Hand-over after the visit to a home-appliance brand that sells through supermarkets and web shops.

They want a laser-navigated robot vacuum that also mops, under their own name, for flats with hard floors, short carpet, pets and stairs. Plan on 100,000 a year.

What they need:
- It goes under furniture with 110 mm clear and turns within a 400 mm circle, bristles included.
- Empty weight is 3.5 kg at most, because customers carry it between floors.
- It holds at least 350 ml of dust and 200 ml of water, with a payload of 0.35 kg. Both are emptied or filled at the sink, without tools and without turning the machine over.
- The label will say 14.4 V, 40 W at full suction and 3 kPa. It must run 1.5 hours at the usual setting, where they allow 24 W.
- It travels at 0.25 m/s or more and crosses door bars 18 mm high.
- It must not fall down stairs or mark furniture.
- Hair will wrap round whatever turns. Owners must be able to clear it, and to change wearing parts with a screwdriver at most.
- The laser is class 1 to IEC 60825-1, and the cells meet IEC 62133.

It must fit their existing dock, which gives 19 V, 1 A through two sprung contacts. These stand 80 mm apart, 62.5 mm behind the machine's front edge, and touch it 9.4 mm above the floor.

Works cost is to stay under 90 euros without the dock. They will trade features for that, but not suction or mapping.

On our side: we have press, machining, plastics, rubber, die-casting, welding, painting and electronics lines, and regular suppliers for forgings, castings, profiles, glass, textiles, springs, gears, motors, cells and sensors.

**Design reasoning**

**What the brief loads**

At its limits the machine weighs 3.5 + 0.35 = 3.85 kg, or 38 N. If the drive wheels carry all of it, each takes 19 N. The worst drive case is the 18 mm bar. The worst layout case is a full tank and dust room with the weight at one end.

**Fitting everything under 110 mm**

1. **Round body, 345 mm across, lid at 76 mm, scanner turret to 97 mm.** A round body can turn where it stands. The bought class 1 scanner must look over the lid all round, so it sits near the middle with a 13 mm window between lid and cap. A head without a cap would save four posts but leave a spinning part to hit sofa frames. Each 5.4 mm post, 33.2 mm from the axis, shades about 9 degrees of the beam, and partly covers the 9 mm lens over some 25 more; the robot's own turning has to fill that in.

2. **One box for dust and water, drawn out at the rear.** A box lifted out from above needs a hinged lid, a catch and a seam beside the scanner. Two separate containers need two sets of guides and latches. The single box is cheaper. The dust room is 166 x 71 x 35.4 mm less about 22 ml for the filter's well, so 395 ml. Water lies beside and behind it.

3. **Axle 12 mm behind the middle.** By my mass estimate the full machine's centre of mass lies 4 mm behind the middle. Wheels on the centre line would let it tip back. Here the caster wheel, which trails 131 mm ahead of the axle, keeps 3.35 x 9.81 x 8/131 = 2.0 N.

**Crossing a door bar**

4. **Each wheel on a sprung arm.** With its belly on an 18 mm bar just ahead of the wheels, a machine with rigid wheels would pivot on its rear edge and lift them off the floor. The arms drop 26 degrees, which is 28 mm at the axle. About 7 N at each tyre, an estimate still to be tested, keeps the grip. In normal driving the weight holds each arm at or close to stops above its axle, and a switch reports a drop.

5. **Brushed 370 motor and three spur stages, 53.8:1.** Brushless hub motors would be quieter but cost more, which the cost aim speaks against. 4,700 rpm / 53.8 with a 65 mm tyre gives 0.30 m/s. Climbing the bar needs 38 N x 29 mm / 2 = 0.55 N m a wheel; the drive peaks at 0.8 N m.
 - The last acetal pinion then carries 45 N on 6 mm of module 0.8 teeth: 45/(6 x 0.8 x 0.3) = 31 MPa, under half of acetal's yield of about 65 MPa; fatigue has yet to be worked out.
 - The tyre's overhang puts 19 x 19.8/11.8 = 32 N on the 688 axle bearing; a sintered bush takes the far end.

6. **Bumper and nose above the bar.** The bumper strip is 22.2 mm up and its screw heads about 20.4 mm. Behind it the chassis slopes down as a ramp. The bumper moves 4 mm onto two switches, three chassis lugs take the blow, and two more guide it.

**Picking up hair and dust**

7. **A 144 mm roller on a floating deck.** A fixed roller would lift off hard floors or dig into carpet. The deck pivots 50 mm ahead, moves 2 degrees down and 6 up (7 mm), and rides on skids that set the brush 1 mm into the floor. A 385 motor through 8:1 gives 1,250 rpm. Discs keep hair from the bearings. The guard unclips, and the roller swings out of a flared square socket.

8. **Two side brushes with 54 mm reach.** Each sweeps from 44 to 152 mm off centre and hands its dirt to the roller, which reaches out to 72 mm. A reach of 82 mm would sweep past the 172.5 mm flank, but its tips would need 2 x (143.6 + 82) = 451 mm round the axle's middle, and the brief sets 400 mm. One gearcase, cover and gear set fits both sides, turned half round. The board swaps the left motor's poles so that both sweep inward. This saves a second set of moulds.

9. **The blower lies behind the filter.** Air runs through roller chamber, rubber bellows, dust room, filter, duct, blower, foam curtain and side vents. The impeller sees only filtered air. This is the one drive where I pay for a brushless motor, because suction is not to be traded.

10. **Pumped water.** A gravity drip would keep wetting the floor on the dock. A small peristaltic pump floods a gutter in the mop plate, and seven wicks feed the cloth. Two springs press the plate down. Nothing lifts the cloth off carpet, so the controller must keep wet runs to hard floor.

**Power and the dock**

11. **Four 18650 cells in series.** 14.4 V x 2.6 Ah = 37.4 Wh, and 37.4/24 = 1.56 h. With all motors at peak the pack gives 7.6 A, electronics included, hence 10 A plugs and an 8 A fuse. At 7.6/2.6 = 2.9 C, the cells must be ordered for that peak. Nickel-plated brass pads sit at x = ±40, y = 110, with their faces 9.4 mm up.

12. **Leads.** The main board lies on posts in the front half, with sockets round its edges. The pump's lead is clipped to the inner side of the right wheel housing; those to scanner and keys have loops for assembly. Silicone water tubes stay at the right rear.

**Materials and making at 100,000 a year**

- Chassis: moulded ABS. A bare 1 mm steel floor disc weighs 0.73 kg against 0.25 kg for 2.5 mm of ABS, and still needs every boss added.
- Lid, bumper and turret cap: moulded PC-ABS, for knocks.
- Arms, brush deck and gearcases: moulded PA6-GF30, to hold shafts in line. Axle bearing seats are reamed.
- Gears: moulded acetal and nylon; the idlers turn on 2 mm steel pins.
- Roller tube: extruded ABS with T-slots, sawn to length.
- Tyres: TPE moulded over ABS hubs.
- Flat seals, felt, foam and cloth: die-cut sheet.
- Charging pads: stamped. Caster stem: cold-headed. Springs: coiled.
- Moulds want draft on deep walls, and 3 degrees where steel shuts on steel. Wheel arms, their covers and housings are handed, which costs three extra moulds.
- Bought: scanner, blower, pump, motors, bearings, pack, filter, switches, sensors, screws.

**Assembly**

1. Build wheel modules, side drives, deck, box, bumper and top separately.
2. Fit pads, power switch, pack socket, cliff sensors, speaker and caster to the chassis.
3. Screw in wheel modules, wall sensor and side drives.
4. Add deck, bulkhead, bellows, pump, foam, blower with exhaust, and duct.
5. Fit bumper springs and main board; slide in the box.
6. Plug in scanner and keys, lower the top, and drive eight screws from below.
7. Slide on the bumper and screw on its strip.
8. Fit pack and door, side brushes, then the mop.

Service: the box and mop come off by hand, each side brush has one screw, and the battery door has two.

**Check against the brief**

| Target | Verdict |
|---|---|
| 110 mm high | Met: 97 mm |
| 400 mm circle | Met: the bristle tips sweep 2 x (143.6 + 54) = 395 mm round the axle's middle; the body alone needs 369 mm |
| 3.5 kg | To be tested; estimate 3.0 kg |
| 350 ml dust | Met: about 395 ml |
| 200 ml water, 0.35 kg payload | To be tested; estimate 240 ml |
| Sink emptying, no tools | Met: box pulls out |
| 14.4 V | Met: 4 x 3.6 V |
| 40 W, 3 kPa | Suction to be tested; blower rated 3 kPa, with nothing over for leaks, so a stronger one must be found if it falls short. Power met on average: all loads at their ratings would take 3.4 A, or 49 W, so at full suction the controller takes 9 W off the average draw of roller, side brushes and wheels together, though never while it climbs a bar, and 49 - 9 = 40 W; pick-up then has to be tested |
| 1.5 h at 24 W | To be tested; 1.56 h on nominal capacity leaves little for ageing, so larger cells must be quoted |
| 0.25 m/s | Met: 0.30 m/s at rated motor speed; to be tested at full suction, where the power limit slows the wheels |
| 18 mm bar | To be tested: drive torque suffices, but grip and the 22 mm caster wheel decide; a square edge asks the tyres for friction of 29/14.5 = 2.0, so the tread must hook it or the wheels must grow |
| Stairs | Forwards to be tested: front sensors see an edge 19 mm before the caster wheel's axle reaches it. Missed backwards: none watches the rear, so the controller lets it back only along the track it has just driven. It leaves the dock backwards too, so the manual tells owners to keep the dock clear of stairs. Neither closes the miss: the machine needs rear cliff sensors |
| Furniture marks | To be tested; if the hard bumper or turret cap marks wood, it needs a soft strip |
| Hair and wearing parts | Access met for roller, side brushes, filter, cloth and battery; missed for caster and drive wheels, which come out only with the machine opened. The caster must pull out by hand, and its wheel out of the fork; the drive wheels need modules that unscrew and unplug from below, with wells and the pack's plug bay redrawn to suit; hair to be tested |
| Laser, cells | Class 1 scanner specified; cell certificate to be checked |
| Dock | Contacts met: pads at the given places; its 19 W covers the charger's 16.8 x 0.8 = 13.4 W; homing to be tested, once a receiver for the dock's signal, not in the model yet, is added |
| 90 euros | Not costed, which must be done before release; brushed motors, common side drives, one box and an unhinged lid serve it |

Weak spots that remain:
- The turret has no bump switch, so a blow there must be felt by gyroscope and encoders.
- Roller and side brushes cannot reverse out of a jam; they only stop.
- The plugs of speaker and charging pads match those of the brush motors, which are fed from the 14.4 V pack. The blower's, fed from it too, matches the 3.3 V cliff and wall sensors', and the scanner's the keys'. Before release, all need plugs that can't be swapped; until then assembly must check the leads. A two-way plug on the 5 V pump would match the brush motors' too, so the pump has a three-way one with one way empty, which fits no other small socket on the board.
- The caster's load is small with a full box.
- The side bristles stop 20.5 mm short of the flank, so along a wall at least that strip stays unswept.

The model below has no rear cliff sensors, no receiver for the dock's signal, no pull-out caster and no drive-wheel modules that come out from below, and all four hold up its release. The short tufts and the power limit need no mould of their own, but pick-up must be tested with both before any mould is cut, since a failure would move the brushes or change their gears.

design.py (build123d, millimetres) builds the pieces and their assembly, and ends with product, the parts list, where each made piece names the folder of its shop programs. Its other words: bodies: what moves as one, the first standing still; joins: how the copies of a body hold; joints: a tree, each at 0 in the pose drawn; stops: copies that meet at the end of a range; couples: gears, screws, belts and cables; followers: pushed along until they touch; rolls: how it runs on the floor; springs: their two ends; cables: drawn only; order: each copy with the way it comes from, and how far; show: about six seconds of the product at work; along: threaded on before the wire is fixed; bends: pressed aside as the other moves; limbs: a latch, tab or flap that bends as part of its piece; yearly: how many are made in a year; spec: the ratings, loads, sizes and flows of such a product; drives: what moves each axis; tools: tool points with their payload. Part 1 of 5:

FILE: design.py
"""Laser robot vacuum and mop, 345 x 97 mm. +y is forward, +x is its right side."""

from functools import cache
from math import acos, atan2, cos, degrees, dist, pi, radians, sin, tan

from build123d import *


# ---------------------------------------------------------------- sizes: shell
BODY_R, HEIGHT = 172.5, 97
SHELL, WALL, THIN, RIB = 2.4, 2, 1.6, 1.2
DRAFT, TALL_DRAFT, SHUT_OFF = 1, 0.6, 3  # the last where one half of a mould shuts on the other
CORNER_R, ROOT_R = 1, 0.5  # inside corners between walls, and at the roots of ribs
PLAY, LEAD = 0.2, 0.4  # running clearance of mouldings; lead-in chamfer
UNDER_Z, FLOOR_Z, SEAT_Z, SEAM_Z, FLANGE_Z = 9.5, 12, 22, 25, 27  # underside, floor, wheel modules' seat, shell seam, top of the front lugs
RIB_Z, LEDGE_Z, ROOF_Z, RIM_Z, LID_Z, TOP_Z = 69.2, 71, 71.5, 73.2, 73.5, 76  # heights under the lid
LID_R, LEDGE_R, DECK_R = 160, 159, 152
RIM_FLAT_R, RIM_BEVEL, RIM_SHOULDER = 166, (168.5, 71.6), (171.4, 67)
BUMPER_END_Y, SKIRT_END_Y, END_SLANT = -5, -12, 4  # the gap between them slants forward across the rim
LAP_Y, LAP_ROOT_Y = -0.6, -14.5  # the skirt laps under the bumper
BUMPER_TRAVEL, BUMPER_Z, STRIP_Z = 4, 24.7, 22.2  # the bumper and its screw heads pass over a 20 mm sill
FRONT_R, LUG_R, STRIP_R = 161, 170, 162  # chassis' front wall, its lugs, inner edge of the strip
TURRET, TURRET_D, DISC_D, DISC_T = (0, 14), 75, 67, 0.5
TURRET_EAVE_Z, TURRET_POST_R, TURRET_POST, TURRET_POST_ANGLES = 89, 33.2, (6, 5.4), range(45, 360, 90)
PANEL_Y, PANEL_L, PANEL_W, KEY_D, KEY_PITCH = 107, 49, 19, 16, 30
KEY_TRAVEL, KEY_SLACK, KEY_BOARD_Z, TACT_H = 0.3, 0.3, 65.9, 3.1
VENT_Y, VENT_Z, VENT_PITCH, VENT_SIZE, VENT_COUNT = -34, 32, (12, 5), (10, 3), (5, 6)
FRONT_WINDOW, SIDE_WINDOW = (-46, 46, 50, 64), (42, 56, 30, 42)  # infrared windows
STRIP_SCREW_R, STRIP_SCREW_ANGLES, STRIP_BOSS_Z = 167.2, range(25, 156, 26), 33.3
GUIDE_PEG, GUIDE_PEG_D = (164.5, 12), 3.4
PUSH_X, PUSH_Y, SPRING_SEAT_Y, BUMPER_SPRING_Z = 62, 152, 128, 31  # bumper's ribs and springs
TOE_Z = STRIP_Z - 0.3
REAR_WALL = ((159, UNDER_Z), (171.3, 16.5), (BODY_R, SEAM_Z))  # the chassis' outside below the seam
FLOOR_RIBS = ((23, 56, 117), (-1, 66, 2.6))  # from x, to x, at y
INNER_WALL = (RIM_SHOULDER[0] - SHELL, 66.8)  # where the shell's inner wall turns into the shoulder
TUBE_Z = 61  # where chassis and top frame are screwed together
LID_PEG_D, LID_FLOAT, STRIP_FLOAT, FRAME_FLOAT = 4, 2, 1.6, 0.8  # slots and open holes leave this room for unequal shrinkage

# ---------------------------------------------------------------- sizes: screws, pins, bearings
PILOT, CLEAR, WIDE_CLEAR, BOSS = 2.3, 3.2, 3.6, 6.4  # for 2.9 thread-forming screws
SMALL_PILOT, SMALL_CLEAR, SMALL_BOSS = 1.8, 2.5, 4.8  # for 2.2 thread-forming screws
GRIP, PIN_GRIP = 0.06, 0.02  # interference of a press fit in plastic; on a thin pin
GEAR_PIN_D, GEAR_PIN_L, GEAR_PLAY = 2, 16, 0.12
B688, B6800, B685 = (8, 10.6, 16), (10, 12.9, 19), (5, 6.9, 11)  # bore, inner ring, outside of the ball bearings
BEARING_W = 5
BUSH, SIDE_BUSH = (6, 8, 4), (6, 8, 8)  # bore, outside, length of the sintered bushes
SHIFT, BACKLASH = 0.3, 0.16  # in modules; pinions are shifted out, wheels in

# ---------------------------------------------------------------- sizes: wheel modules (forward, up, outward from the axle)
WHEEL_D, TYRE_W, TRACK, RIM_R, TREAD_COUNT = 65, 16, 230, 29, 24
AXLE_Y = -12  # behind the middle, so that the caster stays loaded when the box is full
AXLE_Z, ARM_X = WHEEL_D / 2, TRACK / 2 + TYRE_W / 2 + 1
WHEEL_STAGES = ((0.5, 12, 48), (0.7, 12, 44), (0.8, 12, 44))  # module, pinion, wheel: 53.8 to 1
WHEEL_MOTOR_AT, PIVOT, HORN, HORN_R = (50, 9), (62, -5.5), (58, 29), 4.5
ARM_DROP, PIVOT_D, PIVOT_L, PIVOT_TUBE = 26, 4, 45, (-19.5, 18.2)
ARM_RIM, ARM_LOW, ARM_HIGH, ARM_END_R = 13.5, 2.5, 9, 21  # case depth, the two planes of gears, radius at the axle
ARM_SCREWS = ((-22, 0), (33, 19), (49, -17.5))
MOTOR_HOLES, MOTOR_BOSS_D = 17, 6.4  # face of a 370 or 500 motor: two M3 holes
HEX_AF, HUB_WEB, AXLE_SEAT_Z = 6.6, -13, ARM_LOW - 1 - BEARING_W
JOURNAL_Z, IDLER_TOP_Z = ARM_RIM + 0.5, ARM_RIM - 0.7  # axle and second gear end short of the cover, which leaves room for their gates
HOUSING, HOUSING_TOP, HOUSING_CORNER = (102, 144.5, -41, 70), 68.6, 7
HOUSING_SCREWS = ((110, 74.5), (150, 36), (120, -45.5))
HOUSING_ROOF_Z = HOUSING_TOP - 1.8
ARM_SPRING_X, ARM_SPRING_Y, ARM_SPRING_Z, ARM_SPRING_D, ARM_WIRE, HORN_PEG_D, HOOK_BAR_D = 131.5, -30, AXLE_Z + HORN[1], 7, 0.8, 4.2, 2.2
DROP_SWITCH = (113.5, 36.6, 54.5)
SWITCH_BODY, SWITCH_HOLES, SWITCH_PINS = (12.8, 6.5, 5.8), 6.5, (5.08, 2.5)  # subminiature lever switch; its terminals' pitch and reach

# ---------------------------------------------------------------- sizes: brush deck and roller
ROLLER_Y, ROLLER_Z, ROLLER_D, ROLLER_HALF, CORE_D = -28, 19, 40, 72, 20  # blades and bristles are pressed 1 mm into the floor
CORE_SQUARE, STRIP_ANGLES = 9, range(45, 360, 90)
SLOT_W, SLOT_NECK, SLOT_R = 5, 2.4, (6.8, 8.4)  # T-slots in the roller's tube
TUNNEL_R, TUNNEL_HALF, SKIRT_Z, GUARD_Z = 21.5, 75.5, 5.2, 3.2
DECK_ARM, DECK_ARM_HALF, DECK_DROP, DECK_LIFT, TRUNNION_D = 50, 3, 2, 6, 4.4
ROLLER_STAGES = ((0.8, 14, 48), (0.8, 12, 28))  # 8 to 1
ROLLER_CASE_X, ROLLER_RIM, ROLLER_HIGH, ROLLER_MOTOR_HOLES, SQUARE = 82, 13, 8, 16, 5.4
ROLLER_CASE_R, HAIR_DISC_R = 14.3, 14
SOCKET_FLARE, SOCKET_SWING = 2, 14  # the socket's mouth and the square's tip taper by this angle, so that the roller swings out from below
SOCKET_GRIP = 2  # length over which the square's flats bear in the socket
ROLLER_CASE_EARS, ROLLER_COVER_SCREWS = ((-26, 0), (40, 0)), ((-15, 0), (10, 35.5), (44, 8.5))
MOUTH_HALF, MOUTH_Z, MOUTH_Y = 38, (22, 36), -55
GUARD_LATCH_X, GUARD_HALF, GUARD_WINDOW, BARB_Z = 56, 26.2, (-17.5, 15.5), ROLLER_Z + 1.45
CAP_X, CAP_R, CAP_W = -78, 8, 7
BRUSH_OPENING = (-90, 99.5, -60.3, 0)
SADDLE_X, DECK_STOP, DECK_REST_Y = 71.5, (50, ROLLER_Y), 4

# ---------------------------------------------------------------- sizes: side brushes, caster
SIDE, SIDE_REACH, SIDE_HUB_Z, SIDE_WEB_Z = (98, 93), 54, (3.6, 8.5), (5, 6.3)  # the tips stay within a 395 mm circle round the axle's middle
SIDE_STAGES = ((0.5, 12, 48),) * 3  # 64 to 1
SIDE_R, SIDE_RIM, SIDE_EARS, SIDE_SQUARE, SIDE_BUSH_Z = 14.7, 17.5, ((8, 26), (8, -26)), 4.4, -1.9
SIDE_LEVELS, SIDE_PIN_Z = (4.3, 7.8), (0.8, 2)
TUFT_D, TUFT_HOLE, TUFT_SOCKET, TUFT_LAID, TUFT_ANGLES = 2.6, 2.5, (10, 19), 11, (90, 270)  # the last 11 mm are bent flat on the floor
CASTER, WELL_R, WELL_Z, TRAIL, CASTER_D, CASTER_W = (0, 126), 24, 34, 7, 22, 14
STEM_D, STEM_Z, STEM_TOP_Z, CASTER_PIN_D = 4, 25, 44, 3

# ---------------------------------------------------------------- sizes: box, air and water
BAY_HALF, BULKHEAD_Y = 97.5, -62.5
THROAT_L, THROAT_FOLD, THROAT_WALL, THROAT_FLANGE = MOUTH_Y + 3 - BULKHEAD_Y, (5, 3.2), 1.7, (9.4, 0.9)
BOX_HALF, BOX_Y, BOX_R, BOX_Z, BOX_SEAM_Z, BOX_TOP_Z, BOX_WALL = 97.2, -65, 172.2, 12.1, 52, 68.8, 2
WELD_RIDGE = (0.9, 0.4)  # foot and height of the energy director on the box's rim
DUST_HALF, DUST_Y, HATCH = 83, -138, (-77, 77, -132, -72)
TRAY_Z, COLLAR_Z, TRAY_GAP, TRAY_NOTCH_HALF = 54.5, 49.5, 2.9, 18  # a 4 mm foam frame is squeezed into the gap
FILTER, FILTER_Z, FILTER_GAP = (-50, 50, -122, -82), 45, 1.4  # the filter's 2 mm foam band likewise
FILL, FILL_D, VALVE, VALVE_D = (45, -152), 12, (90, 18.5), 7
TANK_VENT, TANK_VENT_D = (-30, FILL[1]), 1.5  # the latch's recess parts the tank's top in two; the vent lies in the half that has no filler
LATCH, LATCH_BAR_D, LATCH_HALF, LATCH_SWING = (-143.2, 64.6), 3.2, 13.6, 11  # the pivot's y and z
LATCH_SCREW, LATCH_Z, LATCH_TOP_Z, PADDLE_Z, CATCH_Y, HOOK_X = (0, -147.4), 64.3, 66.3, (46, 48), -156, 10
LATCH_SPRING_AT, GRIP_HALF, GRIP_Y, GRIP_BAR_Z = (8.6, -148), 14, -151, 30  # a finger goes behind the bar, the thumb onto the paddle
FAN, FAN_R, FAN_Z, FAN_EAR_R, FAN_EAR_ANGLES, FAN_POST_Z = (-46, 56), 34, (32, 52), 40, (60, 178, 300), 31
FAN_OUTLET, FAN_INLET_D, DUCT_SCREW_R, DUCT_SCREW_ANGLES = (-34, -10, -38), 28, 26, (10, 140)
DUCT_X, DUCT_Z = (-82, -44), (54, 66.8)
EXHAUST_X, EXHAUST_Y, EXHAUST_Z, EXHAUST_WALL = (-101.6, -88.6), (-57.5, -2, 17.5), (26, 53.7, 69.1), 1.4  # its run along the wheel housing; end and cross run; floor, low and high roof
EXHAUST_SCREW, EXHAUST_LAP, FOAM_X, FOAM_T, BAFFLE_Y = (-48, 9), 4, -131, 5, -24
PUMP, PUMP_POST_Z, PUMP_PORT, PUMP_BARB = (118, -89, 52), 42, 8, (-12, -18)
PUMP_POSTS = ((PUMP[0] - 12, PUMP[1] + 19), (PUMP[0] + 14, PUMP[1] + 19))
NOZZLE, NOZZLE_Z, TUBE, BARB_D, ELBOW_Z = (PUMP[0] + PUMP_PORT, PUMP[1]), (14.5, 19), (2, 4), 2.6, 6
DUCT_EAR_T = 1.5
MOP_Y, MOP_R, MOP_Z, MOP_FLOOR_Z, MOP_FLOAT = -62, 164, 4, 5.6, (-1.2, 1.5)  # it hangs so far below the floor, and rises so far
MOP_TOP_Z, MOP_HEEL = UNDER_Z - MOP_FLOAT[1], (-79, 1)  # the nose ramps down to its heel, in front of the cloth
MOP_PEG, MOP_PEG_D, MOP_CUP_Z = (106, -101), 3.2, 24
MOP_HOOK, MOP_HOOK_W, MOP_HOOK_T, MOP_HOOK_Z = (120, -100), 10, 2, 18
CLOTH_T, CLOTH_Y, SKID_X = 3, -80, 102
WICK_D, WICKS = 5, [(x, NOZZLE[1]) for x in range(-120, 121, 40)]

# ---------------------------------------------------------------- sizes: electrics
PACK, BATTERY, BATTERY_BAY_Z = (70, 37, 37), (30, 56), 51  # four 18650 cells, two by two
PLUG_BAY, PLUG_BAY_Z, PACK_PLUG, PACK_PLUG_SIZE = (62, 84, 36.5, 60), 31, (77, 49), (7, 13)
DOOR_SCREWS, DOOR_CUP_Z = ((30, 87), (44, 25)), 14.5
BOARD_Z, BOARD_T, BOARD_R = 55, 1.6, 162
BOARD_POSTS = ((-58, 117), (58, 117), (2, 88), (58, 88))
KEY_BOARD_SCREWS = ((0, PANEL_Y - 27), (0, PANEL_Y + 27))
SCANNER_EARS, SCANNER_Z, SCANNER_MOTOR, BELT_Z = ((0, 42), (-30, -36), (30, -36)), 63, (0, -48), 66.5  # from the turret's axis
HEAD_R, PULLEY_R, BELT = 28.5, 6, 1.4
CLIFFS, CLIFF_SIZE = ((43, 138, -17), (122, 81, -55)), (18, 7)
WALL_SENSOR, SPEAKER, SPEAKER_D, ROCKER, ROCKER_Z = (149.6, 34), (-8, 16), 23, (21, 14.5), 15
CLIP_H, PUMP_CLIP_Z, BULKHEAD_CLIP = 5.4, 63.5, (78, 61.5)
MAGNET, HALL, BOX_MAGNET, MOP_MAGNET = (5, 2), (10, 8, 3), (30, 60.5), (121, -73.5)  # x and z in the filter tray; x and y in the mop plate
BOARD_WINDOW, BUMPER_SWITCH = (-46, -24, 100, 114), (57.5, 143)
SOCKETS = {  # ways, middle of the pin row, and the way the mouth faces
    "left wheel": (7, (-75, 84), -90), "left side brush": (2, (-86, 98), 180), "left cliff": (4, (-86, 109), 180), "front left cliff": (4, (-61, 131), 180),
    "right wheel": (7, (81, 68), -90), "right side brush": (2, (86, 98), 0), "right cliff": (4, (86, 109), 0), "front right cliff": (4, (61, 131), 0),
    "wall": (4, (86, 87), 0), "pump": (3, (86, 77.5), 0), "fan": (4, (-40, 94), 90), "charge": (2, (-29, 94), 90), "keys": (5, (52, PANEL_Y - 3), 180),
    "speaker": (2, (7, 68), -90), "scanner": (5, (17.5, 68), -90), "presence": (6, (31.5, 68), -90), "roller": (2, (67, 68), -90)}
POWER_SOCKETS, POWER_PITCH = {"battery": (3, (56, 75), -90), "switch": (2, (43.5, 75), -90)}, 3.96
KEY_SOCKET = (15, PANEL_Y - 10)
PAD_AT, PAD_SIZE, PAD_T, PAD_LEG = (40, 110), (20, 14), 0.4, (5, 7)


# ---------------------------------------------------------------- places
def polar(r, angle, centre=(0, 0)):
    return (centre[0] + r * cos(radians(angle)), centre[1] + r * sin(radians(angle)))


def moved(places, by):
    return [(x + by[0], y + by[1]) for x, y in places]


def both_sides(*places):
    return [(side * x, y) for side in (1, -1) for x, y in places]


def bearing_to(a, b):
    return degrees(atan2(b[1] - a[1], b[0] - a[0]))


def swung(point, pivot, angle):
    return polar(dist(point, pivot), bearing_to(pivot, point) + angle, pivot)


def centres(stage):
    return stage[0] * (stage[1] + stage[2]) / 2


def between(a, b, from_a, from_b):
    """The axle that lies at these distances from two others, to the right of the line from a to b."""
    span = dist(a, b)
    return polar(from_a, bearing_to(a, b) - degrees(acos((from_a**2 + span**2 - from_b**2) / (2 * from_a * span))), a)


def in_mesh(axles, stages, last=0):
    """The angle of each gear of a train, motor first, at which a tooth meets a gap."""
    angles = [last]
    for a, b, (_, pinion, wheel) in reversed(list(zip(axles, axles[1:], stages))):
        way = bearing_to(a, b)
        angles.insert(0, (way - (180 - (way + 180 - angles[0]) * wheel) / pinion) % (360 / pinion))
    return angles


ORIGIN = (0, 0)
KEYS = [(0, PANEL_Y + k * KEY_PITCH / 2) for k in (-1, 1)]
TURRET_POSTS = [polar(TURRET_POST_R, a, TURRET) for a in TURRET_POST_ANGLES]
LID_DATUM, LID_FRONT_PEGS, LID_REAR_PEGS = (0, -52), both_sides((95, 85)), both_sides((60, -110))
LID_PEGS = [*LID_FRONT_PEGS, *LID_REAR_PEGS, LID_DATUM]
FRAME_DATUM = (151, 6)
FRAME_SCREWS = both_sides((74, 124), FRAME_DATUM, (152, -24), (110, -114))
STRIP_SCREWS = [polar(STRIP_SCREW_R, a) for a in STRIP_SCREW_ANGLES]
WHEEL_IDLER = (centres(WHEEL_STAGES[2]), 0)
WHEEL_AXLES = [WHEEL_MOTOR_AT, between(WHEEL_IDLER, WHEEL_MOTOR_AT, centres(WHEEL_STAGES[1]), centres(WHEEL_STAGES[0])), WHEEL_IDLER, ORIGIN]
WHEEL_MOTOR_TURN = bearing_to(*WHEEL_AXLES[:2]) + 90
WHEEL_MOTOR_SCREWS = [polar(k * MOTOR_HOLES / 2, WHEEL_MOTOR_TURN, WHEEL_MOTOR_AT) for k in (1, -1)]
ROLLER_IDLER = polar(centres(ROLLER_STAGES[1]), 50)
ROLLER_AXLES = [polar(centres(ROLLER_STAGES[0]), 14, ROLLER_IDLER), ROLLER_IDLER, ORIGIN]
ROLLER_MOTOR_SCREWS = [polar(k * ROLLER_MOTOR_HOLES / 2, 90, ROLLER_AXLES[0]) for k in (1, -1)]
SIDE_AXLES = [ORIGIN, polar(centres(SIDE_STAGES[0]), 30), polar(centres(SIDE_STAGES[2]), -30), ORIGIN]
SIDE_MOTOR_TURN = 120
SIDE_MOTOR_SCREWS = [polar(k * MOTOR_HOLES / 2, SIDE_MOTOR_TURN) for k in (1, -1)]
SIDE_DOWELS = [(s * (SIDE[0] - SIDE_AXLES[2][0]), SIDE[1] - s * SIDE_AXLES[2][1]) for s in (1, -1)]
SIDE_SCREWS = both_sides(*[(SIDE[0] - x, SIDE[1] + y) for x, y in SIDE_EARS])
WELL, WELL_SCREWS = (*HOUSING[:2], HOUSING[2] + AXLE_Y, HOUSING[3] + AXLE_Y), both_sides(*moved(HOUSING_SCREWS, (0, AXLE_Y)))
DECK_PIVOT_Y = ROLLER_Y + DECK_ARM
SADDLE_SCREWS, SADDLE_Z = both_sides((SADDLE_X, DECK_PIVOT_Y + 5.4)), ROLLER_Z + TRUNNION_D / 2 + PLAY
FAN_POSTS = [polar(FAN_EAR_R, a, FAN) for a in FAN_EAR_ANGLES]
DUCT_SCREWS = [polar(DUCT_SCREW_R, a, FAN) for a in DUCT_SCREW_ANGLES]
LATCH_STOP_Z = swung((1 - BOX_R, PADDLE_Z[0]), LATCH, LATCH_SWING)[1] - 0.1
FRONT_CENTRE = (0, -BUMPER_TRAVEL)  # the chassis' front half is set back by the bumper's travel
FRONT, SIDEWAYS = Plane.XZ, Plane.YZ  # sketch planes: (x, z) with depth -y; (y, z) with depth x


# ---------------------------------------------------------------- sketches
def rect(x0, x1, y0, y1, r=0):
    with BuildSketch() as s:
        with Locations(((x0 + x1) / 2, (y0 + y1) / 2)):
            if r:
                RectangleRounded(abs(x1 - x0), abs(y1 - y0), r)
            else:
                Rectangle(abs(x1 - x0), abs(y1 - y0))
    return s.sketch


def grown(box, by):
    return (box[0] - by, box[1] + by, box[2] - by, box[3] + by)


def around(centre, w, h):
    return (centre[0] - w / 2, centre[0] + w / 2, centre[1] - h / 2, centre[1] + h / 2)


def discs(d, *places):
    with BuildSketch() as s:
        with Locations(*(places or [ORIGIN])):
            Circle(d / 2)
    return s.sketch


def stadium(centre, length, width, angle=0):
    with BuildSketch() as s:
        with Locations(centre):
            SlotOverall(length, width, rotation=angle)
    return s.sketch


def profile(*points):
    """A closed outline. A point in a list of its own is one that an arc passes through."""
    edges, last, via = [], points[0], None
    for point in (*points[1:], points[0]):
        if isinstance(point, list):
            via = point[0]
            continue
        edges.append(Edge.make_three_point_arc(last, via, point) if via else Edge.make_line(last, point))
        last, via = point, None
    with BuildSketch() as s:
        add(Face(Wire(edges)))
    return s.sketch


def hull(*circles):
    """The outline of a band round circles (centre, radius), which are listed anticlockwise."""
    pairs = list(zip(circles, (*circles[1:], circles[0])))
    normals = [bearing_to(a, b) - degrees(acos((ra - rb) / dist(a, b))) for (a, ra), (b, rb) in pairs]
    points = []
    for (centre, r), before, after in zip(circles, (normals[-1], *normals), normals):
        points += [polar(r, before, centre), [polar(r, before + (after - before) % 360 / 2, centre)], polar(r, after, centre)]
    return profile(*points)


def merged(*outlines, less=(), within=None):
    with BuildSketch() as s:
        add(outlines)
        if within:
            add(within, mode=Mode.INTERSECT)
        if less:
            add(less, mode=Mode.SUBTRACT)
    return s.sketch


def hexagon(across):
    return profile(*[polar(across / 2 / cos(pi / 6), 60 * k) for k in range(6)])


def flatted(d):
    """A motor shaft with its flat."""
    return merged(discs(d), within=rect(-d, 0.35 * d, -d, d))


def teeth(module, count, shift):
    """An involute spur gear of 20 degrees, with a tooth on +x."""
    pitch, pressure = module * count / 2, radians(20)
    base, root, tip = pitch * cos(pressure), pitch - module * (1.25 - shift), pitch + module * (0.95 + shift)

    def half(r):
        at = acos(min(base / r, 1))
        return degrees((pi / 2 + 2 * shift * tan(pressure) - BACKLASH / 2) / count + tan(pressure) - pressure - tan(at) + at)

    points, middle = [], pitch + module * shift
    for k in range(count):
        a = 360 * k / count
        points += [polar(root, a - half(root)), [polar(middle, a - half(middle))], polar(tip, a - half(tip))]
        points += [polar(tip, a + half(tip)), [polar(middle, a + half(middle))], polar(root, a + half(root))]
    return profile(*points)


# ---------------------------------------------------------------- features
def prisms(outlines, z0, z1, draft=DRAFT, on=Plane.XY):
    """Extrusions from the level z0, where the outlines hold, that narrow by the draft toward z1."""
    plane, way, solids = on.offset(z0), on.z_dir * (1 if z1 > z0 else -1), []
    for outline in outlines if isinstance(outlines, list) else [outlines]:
        for face in outline.faces():
            solid = extrude(plane * face, abs(z1 - z0), dir=way, mode=Mode.PRIVATE).solid()
            if draft:
                sides = [f for f in solid.faces() if abs(f.normal_at().dot(way)) < 0.01]
                solid = solid.draft(sides, Plane(plane.origin, z_dir=way), draft)
            solids.append(solid)
    return solids


def pad(outlines, z0, z1, draft=DRAFT, on=Plane.XY, mode=Mode.ADD):
    add(prisms(outlines, z0, z1, draft, on), mode=mode)


def pocket(outlines, z0, z1, draft=DRAFT, on=Plane.XY):
    pad(outlines, z0, z1, draft, on, Mode.SUBTRACT)


def turned(points, places=(ORIGIN,), on=Plane.XY):
    """Bodies of revolution from a profile (radius, height), one at each place."""
    solid = revolve(Plane.XZ * profile(*points), Axis.Z, mode=Mode.PRIVATE).solid()
    return [on.location * Pos(*place) * solid for place in places]


def spin(points, places=(ORIGIN,), on=Plane.XY, mode=Mode.ADD):
    add(turned(points, places, on), mode=mode)


def bore(d, z0, z1, places=(ORIGIN,), lead=LEAD, on=Plane.XY):
    """Straight holes with a lead-in at the mouth z0."""
    mouth = [(d / 2 + lead, z0), (d / 2, z0 + lead * (1 if z1 > z0 else -1))] if lead else [(d / 2, z0)]
    spin([(0, z0), *mouth, (d / 2, z1), (0, z1)], places, on, Mode.SUBTRACT)


def pilot(d, z0, z1, places=(ORIGIN,), on=Plane.XY):
    """Drafted holes for thread-forming screws, d across at half their depth."""
    taper, way = abs(z1 - z0) / 2 * tan(radians(TALL_DRAFT)), 1 if z1 > z0 else -1
    spin([(0, z0), (d / 2 + taper + 0.3, z0), (d / 2 + taper, z0 + 0.3 * way), (d / 2 - taper, z1), (0, z1)], places, on, Mode.SUBTRACT)


def bearing_seat(bearing, z0, z1):
    """A drafted lead from the mouth z0, then a straight land that grips the outer ring."""
    r, way = (bearing[2] - GRIP) / 2, 1 if z1 > z0 else -1
    spin([(0, z0), (r + 0.5, z0), (r + 0.1, z0 + LEAD * way), (r, z1 - 2.8 * way), (r, z1), (0, z1)], mode=Mode.SUBTRACT)


def reamed_seat(bearing, z0, z1):
    """A seat for an outer ring, from the mouth z0 down to z1; the drill's point leaves a cone under the ring."""
    r = (bearing[2] - GRIP) / 2
    spin([(0, z0), (r + LEAD, z0), (r, z0 - LEAD), (r, z1), (r - 0.1, z1), (0, z1 - 0.6 * (r - 0.1))], mode=Mode.SUBTRACT)


def peg(d, z0, z1, places=(ORIGIN,), lead=LEAD, on=Plane.XY):
    """Straight pins with a lead-in at the tip z1."""
    tip = [(d / 2, z1 - lead * (1 if z1 > z0 else -1)), (d / 2 - lead, z1)] if lead else [(d / 2, z1)]
    spin([(0, z0), (d / 2, z0), *tip, (0, z1)], places, on)


def pillars(d, z0, z1, places=(ORIGIN,), draft=DRAFT):
    """Round posts, d across at the free end z1."""
    return turned([(0, z0), (d / 2 + abs(z1 - z0) * tan(radians(draft)), z0), (d / 2, z1), (0, z1)], places)


def boss(d, z0, z1, places=(ORIGIN,), draft=DRAFT, mode=Mode.ADD):
    add(pillars(d, z0, z1, places, draft), mode=mode)


def inside_corners(part):
    """The edges at which two faces meet in a hollow corner."""
    sides = {}
    for face in part.faces():
        for edge in face.edges():
            sides.setdefault(edge, []).append((face.normal_at(edge @ 0.5), edge % 0.5))
    return ShapeList(edge for edge, ((normal, along), *others) in sides.items() if others and normal.cross(others[0][0]).dot(along) < -0.7)


def round_corners(p, r=CORNER_R, z=None):
    """Rounds the inside corners of a piece as it stands so far, or only those at one level."""
    corners = inside_corners(p.part)
    fillet(corners if z is None else corners.filter_by_position(Axis.Z, z - 0.01, z + 0.01), r)


def hollow_out(solids, floor_z, r=CORNER_R):
    """Pockets whose floors are rounded into their walls."""
    add([solid.fillet(r, solid.edges().filter_by_position(Axis.Z, floor_z - 0.01, floor_z + 0.01)) for solid in solids], mode=Mode.SUBTRACT)


def rooted(solids, floor_z=FLOOR_Z, r=CORNER_R):
    """Walls, ribs or posts that are rounded into the floor they stand on."""
    for solid in solids:
        box = solid.bounding_box()
        with BuildPart() as foot:
            pad(rect(*grown((box.min.X, box.max.X, box.min.Y, box.max.Y), r + 0.2)), floor_z - 0.5, floor_z, 0)
            add(solid)
            round_corners(foot, r, floor_z)
        add(foot.part)


def slotted(places, toward, d, travel, z0, z1):
    """Slots that point at a datum, with a lead-in at the mouth z0."""
    for more, end, draft in ((0, z1, 0), (2 * LEAD, z0 + LEAD * (1 if z1 > z0 else -1), 45)):
        pocket([stadium(at, d + travel + more, d + more, bearing_to(at, toward)) for at in places], z0, end, draft)


def handed(make):
    """The left-hand twin of a piece."""
    with BuildPart() as p:
        add(make())
        mirror(about=Plane.XZ, mode=Mode.REPLACE)
    return p.part


# ---------------------------------------------------------------- shell
def rim_section(inner_r, foot_z):
    """The section that bumper and rear skirt share: flat, bevel, shoulder and drafted wall."""
    return [(inner_r, RIM_Z), (RIM_FLAT_R, RIM_Z), RIM_BEVEL, [(170.6, 69.6)], RIM_SHOULDER, (BODY_R, foot_z), (BODY_R - SHELL, foot_z),
            INNER_WALL, [(168.4, 68.5)], (167.1, 69.8), (165.2, LEDGE_Z), (inner_r, ROOF_Z)]


def half_plan(end_y, way):
    """All that lies ahead of (way 1) or behind (way -1) the gap."""
    right = [(DECK_R - 2, end_y + END_SLANT), (RIM_BEVEL[0], end_y), (200, end_y), (200, way * 200)]
    return profile(*right, *[(-x, y) for x, y in reversed(right)])


def wall_band(outer, inner):
    """The side wall's cone between two depths below its outer face."""
    top_r, top_z = RIM_SHOULDER
    return [(BODY_R - outer, BUMPER_Z), (top_r - outer, top_z), (top_r - inner, top_z), (BODY_R - inner, BUMPER_Z)]


def vent_slots():
    return [rect(*around((VENT_Y - VENT_PITCH[0] * (i + j % 2 / 2), VENT_Z + VENT_PITCH[1] * j), *VENT_SIZE))
            for j in range(VENT_COUNT[1]) for i in range(VENT_COUNT[0] - j % 2)]


def turret_posts(centre, more=0):
    return [stadium(polar(TURRET_POST_R, a, centre), TURRET_POST[0] + more, TURRET_POST[1] + more, a) for a in TURRET_POST_ANGLES]


def bay_opening():
    return rect(-BAY_HALF - 0.9, BAY_HALF + 0.9, -200, -100)


@cache
def make_top_frame():
    land_z, scanner_screws = LEDGE_Z - PLAY, moved(SCANNER_EARS, TURRET)
    under_land = [(167.3, SEAM_Z), (166.2, 66.8), (164, RIB_Z), (DECK_R - 1, RIB_Z)]
    stop_z = swung((ROLLER_Y, ROLLER_Z), (DECK_PIVOT_Y, ROLLER_Z), -DECK_LIFT)[1] + TUNNEL_R + WALL
    with BuildPart() as ledge:  # carries the bumper's top flange
        spin([(DECK_R - WALL, ROOF_Z), (DECK_R, ROOF_Z), (DECK_R, LEDGE_Z), (LEDGE_R, LEDGE_Z), (LEDGE_R, RIB_Z), (DECK_R - WALL, RIB_Z)])
        pad(rect(-200, 200, SKIRT_END_Y - 1, 200), RIB_Z, LID_Z, 0, mode=Mode.INTERSECT)
    with BuildPart() as lap:  # the creased land in each gap, and the wall that closes the gap from the side
        spin([*under_land, (DECK_R - 1, land_z), (164.5, land_z), (167.8, 68.3), (168.9, SEAM_Z)])
        pad(rect(-200, 200, LAP_ROOT_Y + 0.8, 200), SEAM_Z, TOP_Z, TALL_DRAFT, mode=Mode.INTERSECT)
        pad(rect(-200, 200, -200, LAP_Y), SEAM_Z, TOP_Z, SHUT_OFF, mode=Mode.INTERSECT)
        pocket([profile((s * 160.3, -9.6), (s * 161.5, -6.5), (s * 167, -10), (s * 167, -11.2)) for s in (1, -1)], LEDGE_Z, land_z - 0.5, 0)
    with BuildPart() as lap_root:
        spin([*under_land, (DECK_R - 1, ROOF_Z + 0.5), (166, ROOF_Z + 0.5), (170.2, 67), (171.3, SEAM_Z)])
        pad(rect(-200, 200, LAP_ROOT_Y, 0), SEAM_Z, TOP_Z, -TALL_DRAFT, mode=Mode.INTERSECT)
    with BuildPart() as p:
        spin(rim_section(DECK_R - 1, SEAM_Z))
        add(lap_root.part)
        pad(half_plan(SKIRT_END_Y, -1), SEAM_Z, TOP_Z, TALL_DRAFT, mode=Mode.INTERSECT)
        pocket(bay_opening(), SEAM_Z, RIB_Z, TALL_DRAFT)
        for side in (1, -1):  # exhaust vents
            pocket(vent_slots(), side * 180, side * 130, 0, SIDEWAYS)
        pad(discs(2 * DECK_R), ROOF_Z, LID_Z, 0)
        add([ledge.part, lap.part])
        # Ribs stiffen the deck and guide the box
        ribs = [rect(*around((x, -104), RIB, 84)) for x in (-80, -40, 40, 80)] + [rect(*around((0, y), 200, RIB)) for y in (-61.5, -104)]
        ribs += [rect(*around((x, 36), RIB, 196)) for x in (-62, 62)] + [rect(*around((x, 14), RIB, 150)) for x in (-100, 100)]
        ribs += [rect(*around((0, 70), 266, RIB)), *[rect(*around((x, 14), 100, RIB)) for x in (-100, 100)]]
        ribs += [rect(s * 100, s * 150, WELL[2] + 1, WELL[2] + 1 + RIB) for s in (1, -1)]
        pad(ribs, ROOF_Z, RIB_Z, 0)
        runners = [rect(x - THIN / 2, x + THIN / 2, CATCH_Y - 11.7, CATCH_Y) for x in (HOOK_X, -HOOK_X)]  # keep the hooks down until the box is out
        pad(merged(rect(-GRIP_HALF, GRIP_HALF, CATCH_Y - THIN, CATCH_Y), *runners), ROOF_Z + 0.3, RIB_Z, 0)  # the box's catch
        backing = [rect(*around(at, w, h)) for at in both_sides((ARM_X - 2, AXLE_Y)) for w, h in ((10, THIN), (THIN, 14))]
        pad(merged(*backing), ROOF_Z, HOUSING_TOP + 0.05, 0)  # backs the roof over each wheel's ride stop
        pad(merged(rect(*around(DECK_STOP, 12, 2)), rect(*around(DECK_STOP, 2, 12))), ROOF_Z, stop_z)  # the brush deck's upper stop
        for places, d, hole, z in ((FRAME_SCREWS, BOSS, PILOT, TUBE_Z), (scanner_screws, BOSS, PILOT, SCANNER_Z),
                                    (KEY_BOARD_SCREWS, SMALL_BOSS, SMALL_PILOT, KEY_BOARD_Z + BOARD_T)):
            boss(d, ROOF_Z + 0.2, z, places)
            pilot(hole, z, ROOF_Z + 0.5 + (z > SCANNER_Z) * 0.9, places)
        bore(2 * HEAD_R + 2, ROOF_Z, LID_Z, [TURRET], 0)
        pocket(turret_posts(TURRET, PLAY), LID_Z, LID_Z - 0.6, 0)
        bore(SMALL_CLEAR, ROOF_Z, LID_Z, TURRET_POSTS, 0)
        bore(KEY_D + 2.6, LID_Z, ROOF_Z, KEYS, 0)
        bore(4, LID_Z, LID_Z - 0.7, [(0, PANEL_Y)], 0)  # clears the gate under the key panel
        # One hole places the lid, two slots clock it, and the rear pegs stand free
        bore(LID_PEG_D + PLAY, LID_Z, ROOF_Z, [LID_DATUM])
        slotted(LID_FRONT_PEGS, LID_DATUM, LID_PEG_D + PLAY, LID_FLOAT, LID_Z, ROOF_Z)
        bore(LID_PEG_D + LID_FLOAT, LID_Z, ROOF_Z, LID_REAR_PEGS)
    return p.part


@cache
def make_lid():
    with BuildPart() as p:
        spin([(0, LID_Z), (LID_R, LID_Z), (LID_R, TOP_Z - 0.7), (LID_R - 0.7, TOP_Z), (0, TOP_Z)])
        bore(TURRET_D - 2, TOP_Z, LID_Z, [TURRET])
        pocket(stadium((0, PANEL_Y), PANEL_L + PLAY, PANEL_W + PLAY, 90), TOP_Z, LID_Z, 0)
        peg(LID_PEG_D, LID_Z, ROOF_Z, LID_PEGS)
    return p.part


@cache
def make_turret_cap():
    r, seat_z, posts = TURRET_D / 2, HEIGHT - DISC_T, moved(TURRET_POSTS, (-TURRET[0], -TURRET[1]))
    with BuildPart() as p:
        spin([(0, seat_z), (DISC_D / 2 + 0.1, seat_z), (DISC_D / 2 + 0.2, HEIGHT), (r - 2, HEIGHT), [(r - 0.7, HEIGHT - 0.6)], (r - 0.15, HEIGHT - 2),
              (r, TURRET_EAVE_Z), (r - WALL, TURRET_EAVE_Z), (r - WALL - 0.1, seat_z - 3), (r - 3, seat_z - WALL), (0, seat_z - WALL)])
        pad(turret_posts(ORIGIN), LID_Z - 0.6, seat_z - 1, -TALL_DRAFT)  # the beam passes between four posts
        pilot(SMALL_PILOT, LID_Z - 0.6, ROOF_Z + 10.5, posts)
    return p.part


@cache
def make_turret_disc():
    with BuildPart() as p:
        pad(discs(DISC_D), 0, DISC_T, 0)
    return p.part


@cache
def make_key_panel():
    t = TOP_Z - LID_Z
    with BuildPart() as p:
        pad(stadium(ORIGIN, PANEL_L, PANEL_W, 90), 0, t, 0)
        bore(KEY_D + PLAY, t, 0, moved(KEYS, (0, -PANEL_Y)), 0.2)
        pocket(rect(*around(ORIGIN, 11, 0.7)), t, t - 0.3, 0)
    return p.part


@cache
def make_key():
    r, t, foot = KEY_D / 2 - 0.1, TOP_Z - LID_Z, KEY_BOARD_Z + BOARD_T + TACT_H - LID_Z
    with BuildPart() as p:  # a dished cap that rides on its switch; its flange stays clear of the panel
        spin([(0, t - 0.4), [(r / 2, t - 0.3)], (r - 0.4, t), (r, t - 0.3), (r, -KEY_SLACK), (r + 1, -KEY_SLACK), (r + 1, -1.4), (r - 1.2, -1.4), (r - 1.3, 0.7),
              (1.3, 0.7), (1.2, foot), (0, foot)])
    return p.part


@cache
def make_bumper():
    with BuildPart() as ribs:  # two ribs press the switches; a tongue on each seats its spring
        pad([rect(*around((s * PUSH_X, PUSH_Y + 6), RIB, 12)) for s in (1, -1)], BUMPER_Z, RIM_Z, -TALL_DRAFT)
        pad([rect(*around((s * PUSH_X, PUSH_Y), RIB, 8)) for s in (1, -1)], 2 * BUMPER_SPRING_Z - STRIP_BOSS_Z, STRIP_BOSS_Z, -TALL_DRAFT)
        pad([stadium(polar(STRIP_SCREW_R + 3, a), SMALL_BOSS + 6, SMALL_BOSS, a) for a in STRIP_SCREW_ANGLES], BUMPER_Z, STRIP_BOSS_Z, -TALL_DRAFT)
        spin([(0, BUMPER_Z), (BODY_R - 1, BUMPER_Z), (170.3, 67), (167.9, 70.8), (165.7, RIM_Z - 1), (0, RIM_Z - 1)], mode=Mode.INTERSECT)
    with BuildPart() as p:
        spin(rim_section(DECK_R + BUMPER_TRAVEL + 0.5, BUMPER_Z))
        pad(half_plan(BUMPER_END_Y, 1), BUMPER_Z, TOP_Z, TALL_DRAFT, mode=Mode.INTERSECT)
        pocket(rect(*FRONT_WINDOW, 4), -180, -150, 0, FRONT)
        pocket(rect(*SIDE_WINDOW, 4), 180, 150, 0, SIDEWAYS)
        add(ribs.part)
        pilot(SMALL_PILOT, BUMPER_Z, STRIP_BOSS_Z, STRIP_SCREWS)
    return p.part


def window(opening, on, way):
    """A tinted pane, flush outside, with a flange that is bonded behind the wall."""
    with BuildPart() as pane:
        spin(wall_band(0, SHELL + 0.5))
        pad(rect(*grown(opening, -0.1), 3.9), way * 180, way * 140, 0, on, Mode.INTERSECT)
    with BuildPart() as p:
        spin(wall_band(SHELL + 0.03, SHELL + 1.2))
        pad(rect(*grown(opening, 2), 5), way * 180, way * 140, 0, on, Mode.INTERSECT)
        add(pane.part)
    return p.part


@cache
def make_front_window():
    return window(FRONT_WINDOW, FRONT, -1)


@cache
def make_side_window():
    return window(SIDE_WINDOW, SIDEWAYS, 1)


@cache
def make_bumper_strip():
    with BuildPart() as p:  # hooks under the chassis' lugs; its pegs run in the slots of the side lugs
        spin([(STRIP_R, BUMPER_Z), (BODY_R, BUMPER_Z), (BODY_R - 0.05, BUMPER_Z - 1.4), (170.5, STRIP_Z), (STRIP_R + 0.1, STRIP_Z)])
        pad(rect(-200, 200, BUMPER_END_Y, 200), STRIP_Z, SEAM_Z, 0, mode=Mode.INTERSECT)
        peg(GUIDE_PEG_D, BUMPER_Z, FLANGE_Z + 0.6, both_sides(GUIDE_PEG))
        bore(SMALL_CLEAR, STRIP_Z, BUMPER_Z, STRIP_SCREWS[2:4], 0)  # the two screws at the nose place it; the others lie in slots that point there
        pocket([stadium(at, SMALL_CLEAR + STRIP_FLOAT, SMALL_CLEAR, bearing_to(at, (0, STRIP_SCREW_R))) for at in STRIP_SCREWS[:2] + STRIP_SCREWS[4:]], STRIP_Z, BUMPER_Z, 0)
    return p.part


# ---------------------------------------------------------------- chassis
def battery_bay(more=0):
    return grown(around(BATTERY, PACK[0] + 2, PACK[1] + 2), more)


def door_outline(more):
    return merged(rect(*battery_bay(3.5 + more), 3 + more), rect(*grown(PLUG_BAY, 3.5 + more), 3 + more),
                  *[stadium((x, y + (4 if y < BATTERY[1] else -4)), 18 + 2 * more, 10 + 2 * more, 90) for x, y in DOOR_SCREWS])


def cliff_outlines(more):
    return [stadium((s * x, y), CLIFF_SIZE[0] + 2 * more, CLIFF_SIZE[1] + 2 * more, s * a) for s in (1, -1) for x, y, a in CLIFFS]


def split_bowl(rear, front, step_y, top_z):
    """The chassis is round at the rear and set back under the bumper; a step joins the two."""
    halves = []
    for points, centre, outline, draft in ((rear, ORIGIN, rect(-200, 200, -200, step_y), DRAFT), (front, FRONT_CENTRE, rect(-200, 200, step_y - 3, 200), 0)):
        with BuildPart() as half:
            spin(points, [centre])
            pad(outline, top_z, 0, draft, mode=Mode.INTERSECT)
        halves.append(half.part)
    return halves


def bay():
    return prisms(rect(-BAY_HALF, BAY_HALF, -200, -100), FLOOR_Z, TOP_Z, -TALL_DRAFT)


def housing_outline(x0, x1, y0, y1, more=0):
    """The rear corners are rounder, to let the exhaust and the water tube pass."""
    return merged(rect(*grown((x0, x1, y0, y1 - 20), more), HOUSING_CORNER + more), rect(*grown((x0, x1, y0 + 20, y1), more), 4 + more))


def wheel_wells():
    x0, x1, y0, y1 = WELL
    return prisms([rect(s * (x0 + 2.5), s * (x1 - 2.5), y0 + 2.5, y1 - 10, HOUSING_CORNER - 2.5) for s in (1, -1)], UNDER_Z, SEAT_Z, -TALL_DRAFT)


def peg_windows():
    """The steel under each spring peg passes through the floor."""
    top_z = BUMPER_SPRING_Z - 1.5
    with BuildPart() as p:
        pad([rect(x - 1.7, x + 1.7, y - 1, y + 6.2) for x, y in both_sides((PUSH_X, SPRING_SEAT_Y))], top_z, UNDER_Z, -SHUT_OFF)
        pad(rect(-200, 200, SPRING_SEAT_Y - 0.7, 200), UNDER_Z, top_z, mode=Mode.INTERSECT)
    return p.solids()


def toes():
    """They close the bumper's gaps from below."""
    return [rect(s * 163.4, s * 171.8, SKIRT_END_Y - 1, BUMPER_END_Y - PLAY, 1) for s in (1, -1)]


def front_ring(inner_r, outer_r, within):
    return merged(discs(2 * outer_r, FRONT_CENTRE), less=[discs(2 * inner_r, FRONT_CENTRE)], within=within)


def wall_gaps(more=0):
    """The front wall is lower beside the wheel modules."""
    return merged(*[rect(s * 100, s * 175, 18 - more, WELL[3] + 7 + more) for s in (1, -1)])


def panel_cutouts():
    """For a KCD1 rocker switch, and for the pack's socket."""
    return [*prisms(rect(*around(ROCKER, 19.2, 13)), ROCKER_Z, ROCKER_Z + WALL, 0),
            *prisms(rect(*grown(around(PACK_PLUG, *PACK_PLUG_SIZE), 0.1)), PLUG_BAY_Z, PLUG_BAY_Z + WALL, 0)]


def mop_slots(more):
    x, y = MOP_HOOK
    return [rect(s * (x - MOP_HOOK_T - 0.9 - more), s * (x + 0.1 + more), y - MOP_HOOK_W / 2 - PLAY - more, y + MOP_HOOK_W / 2 + PLAY + more) for s in (1, -1)]
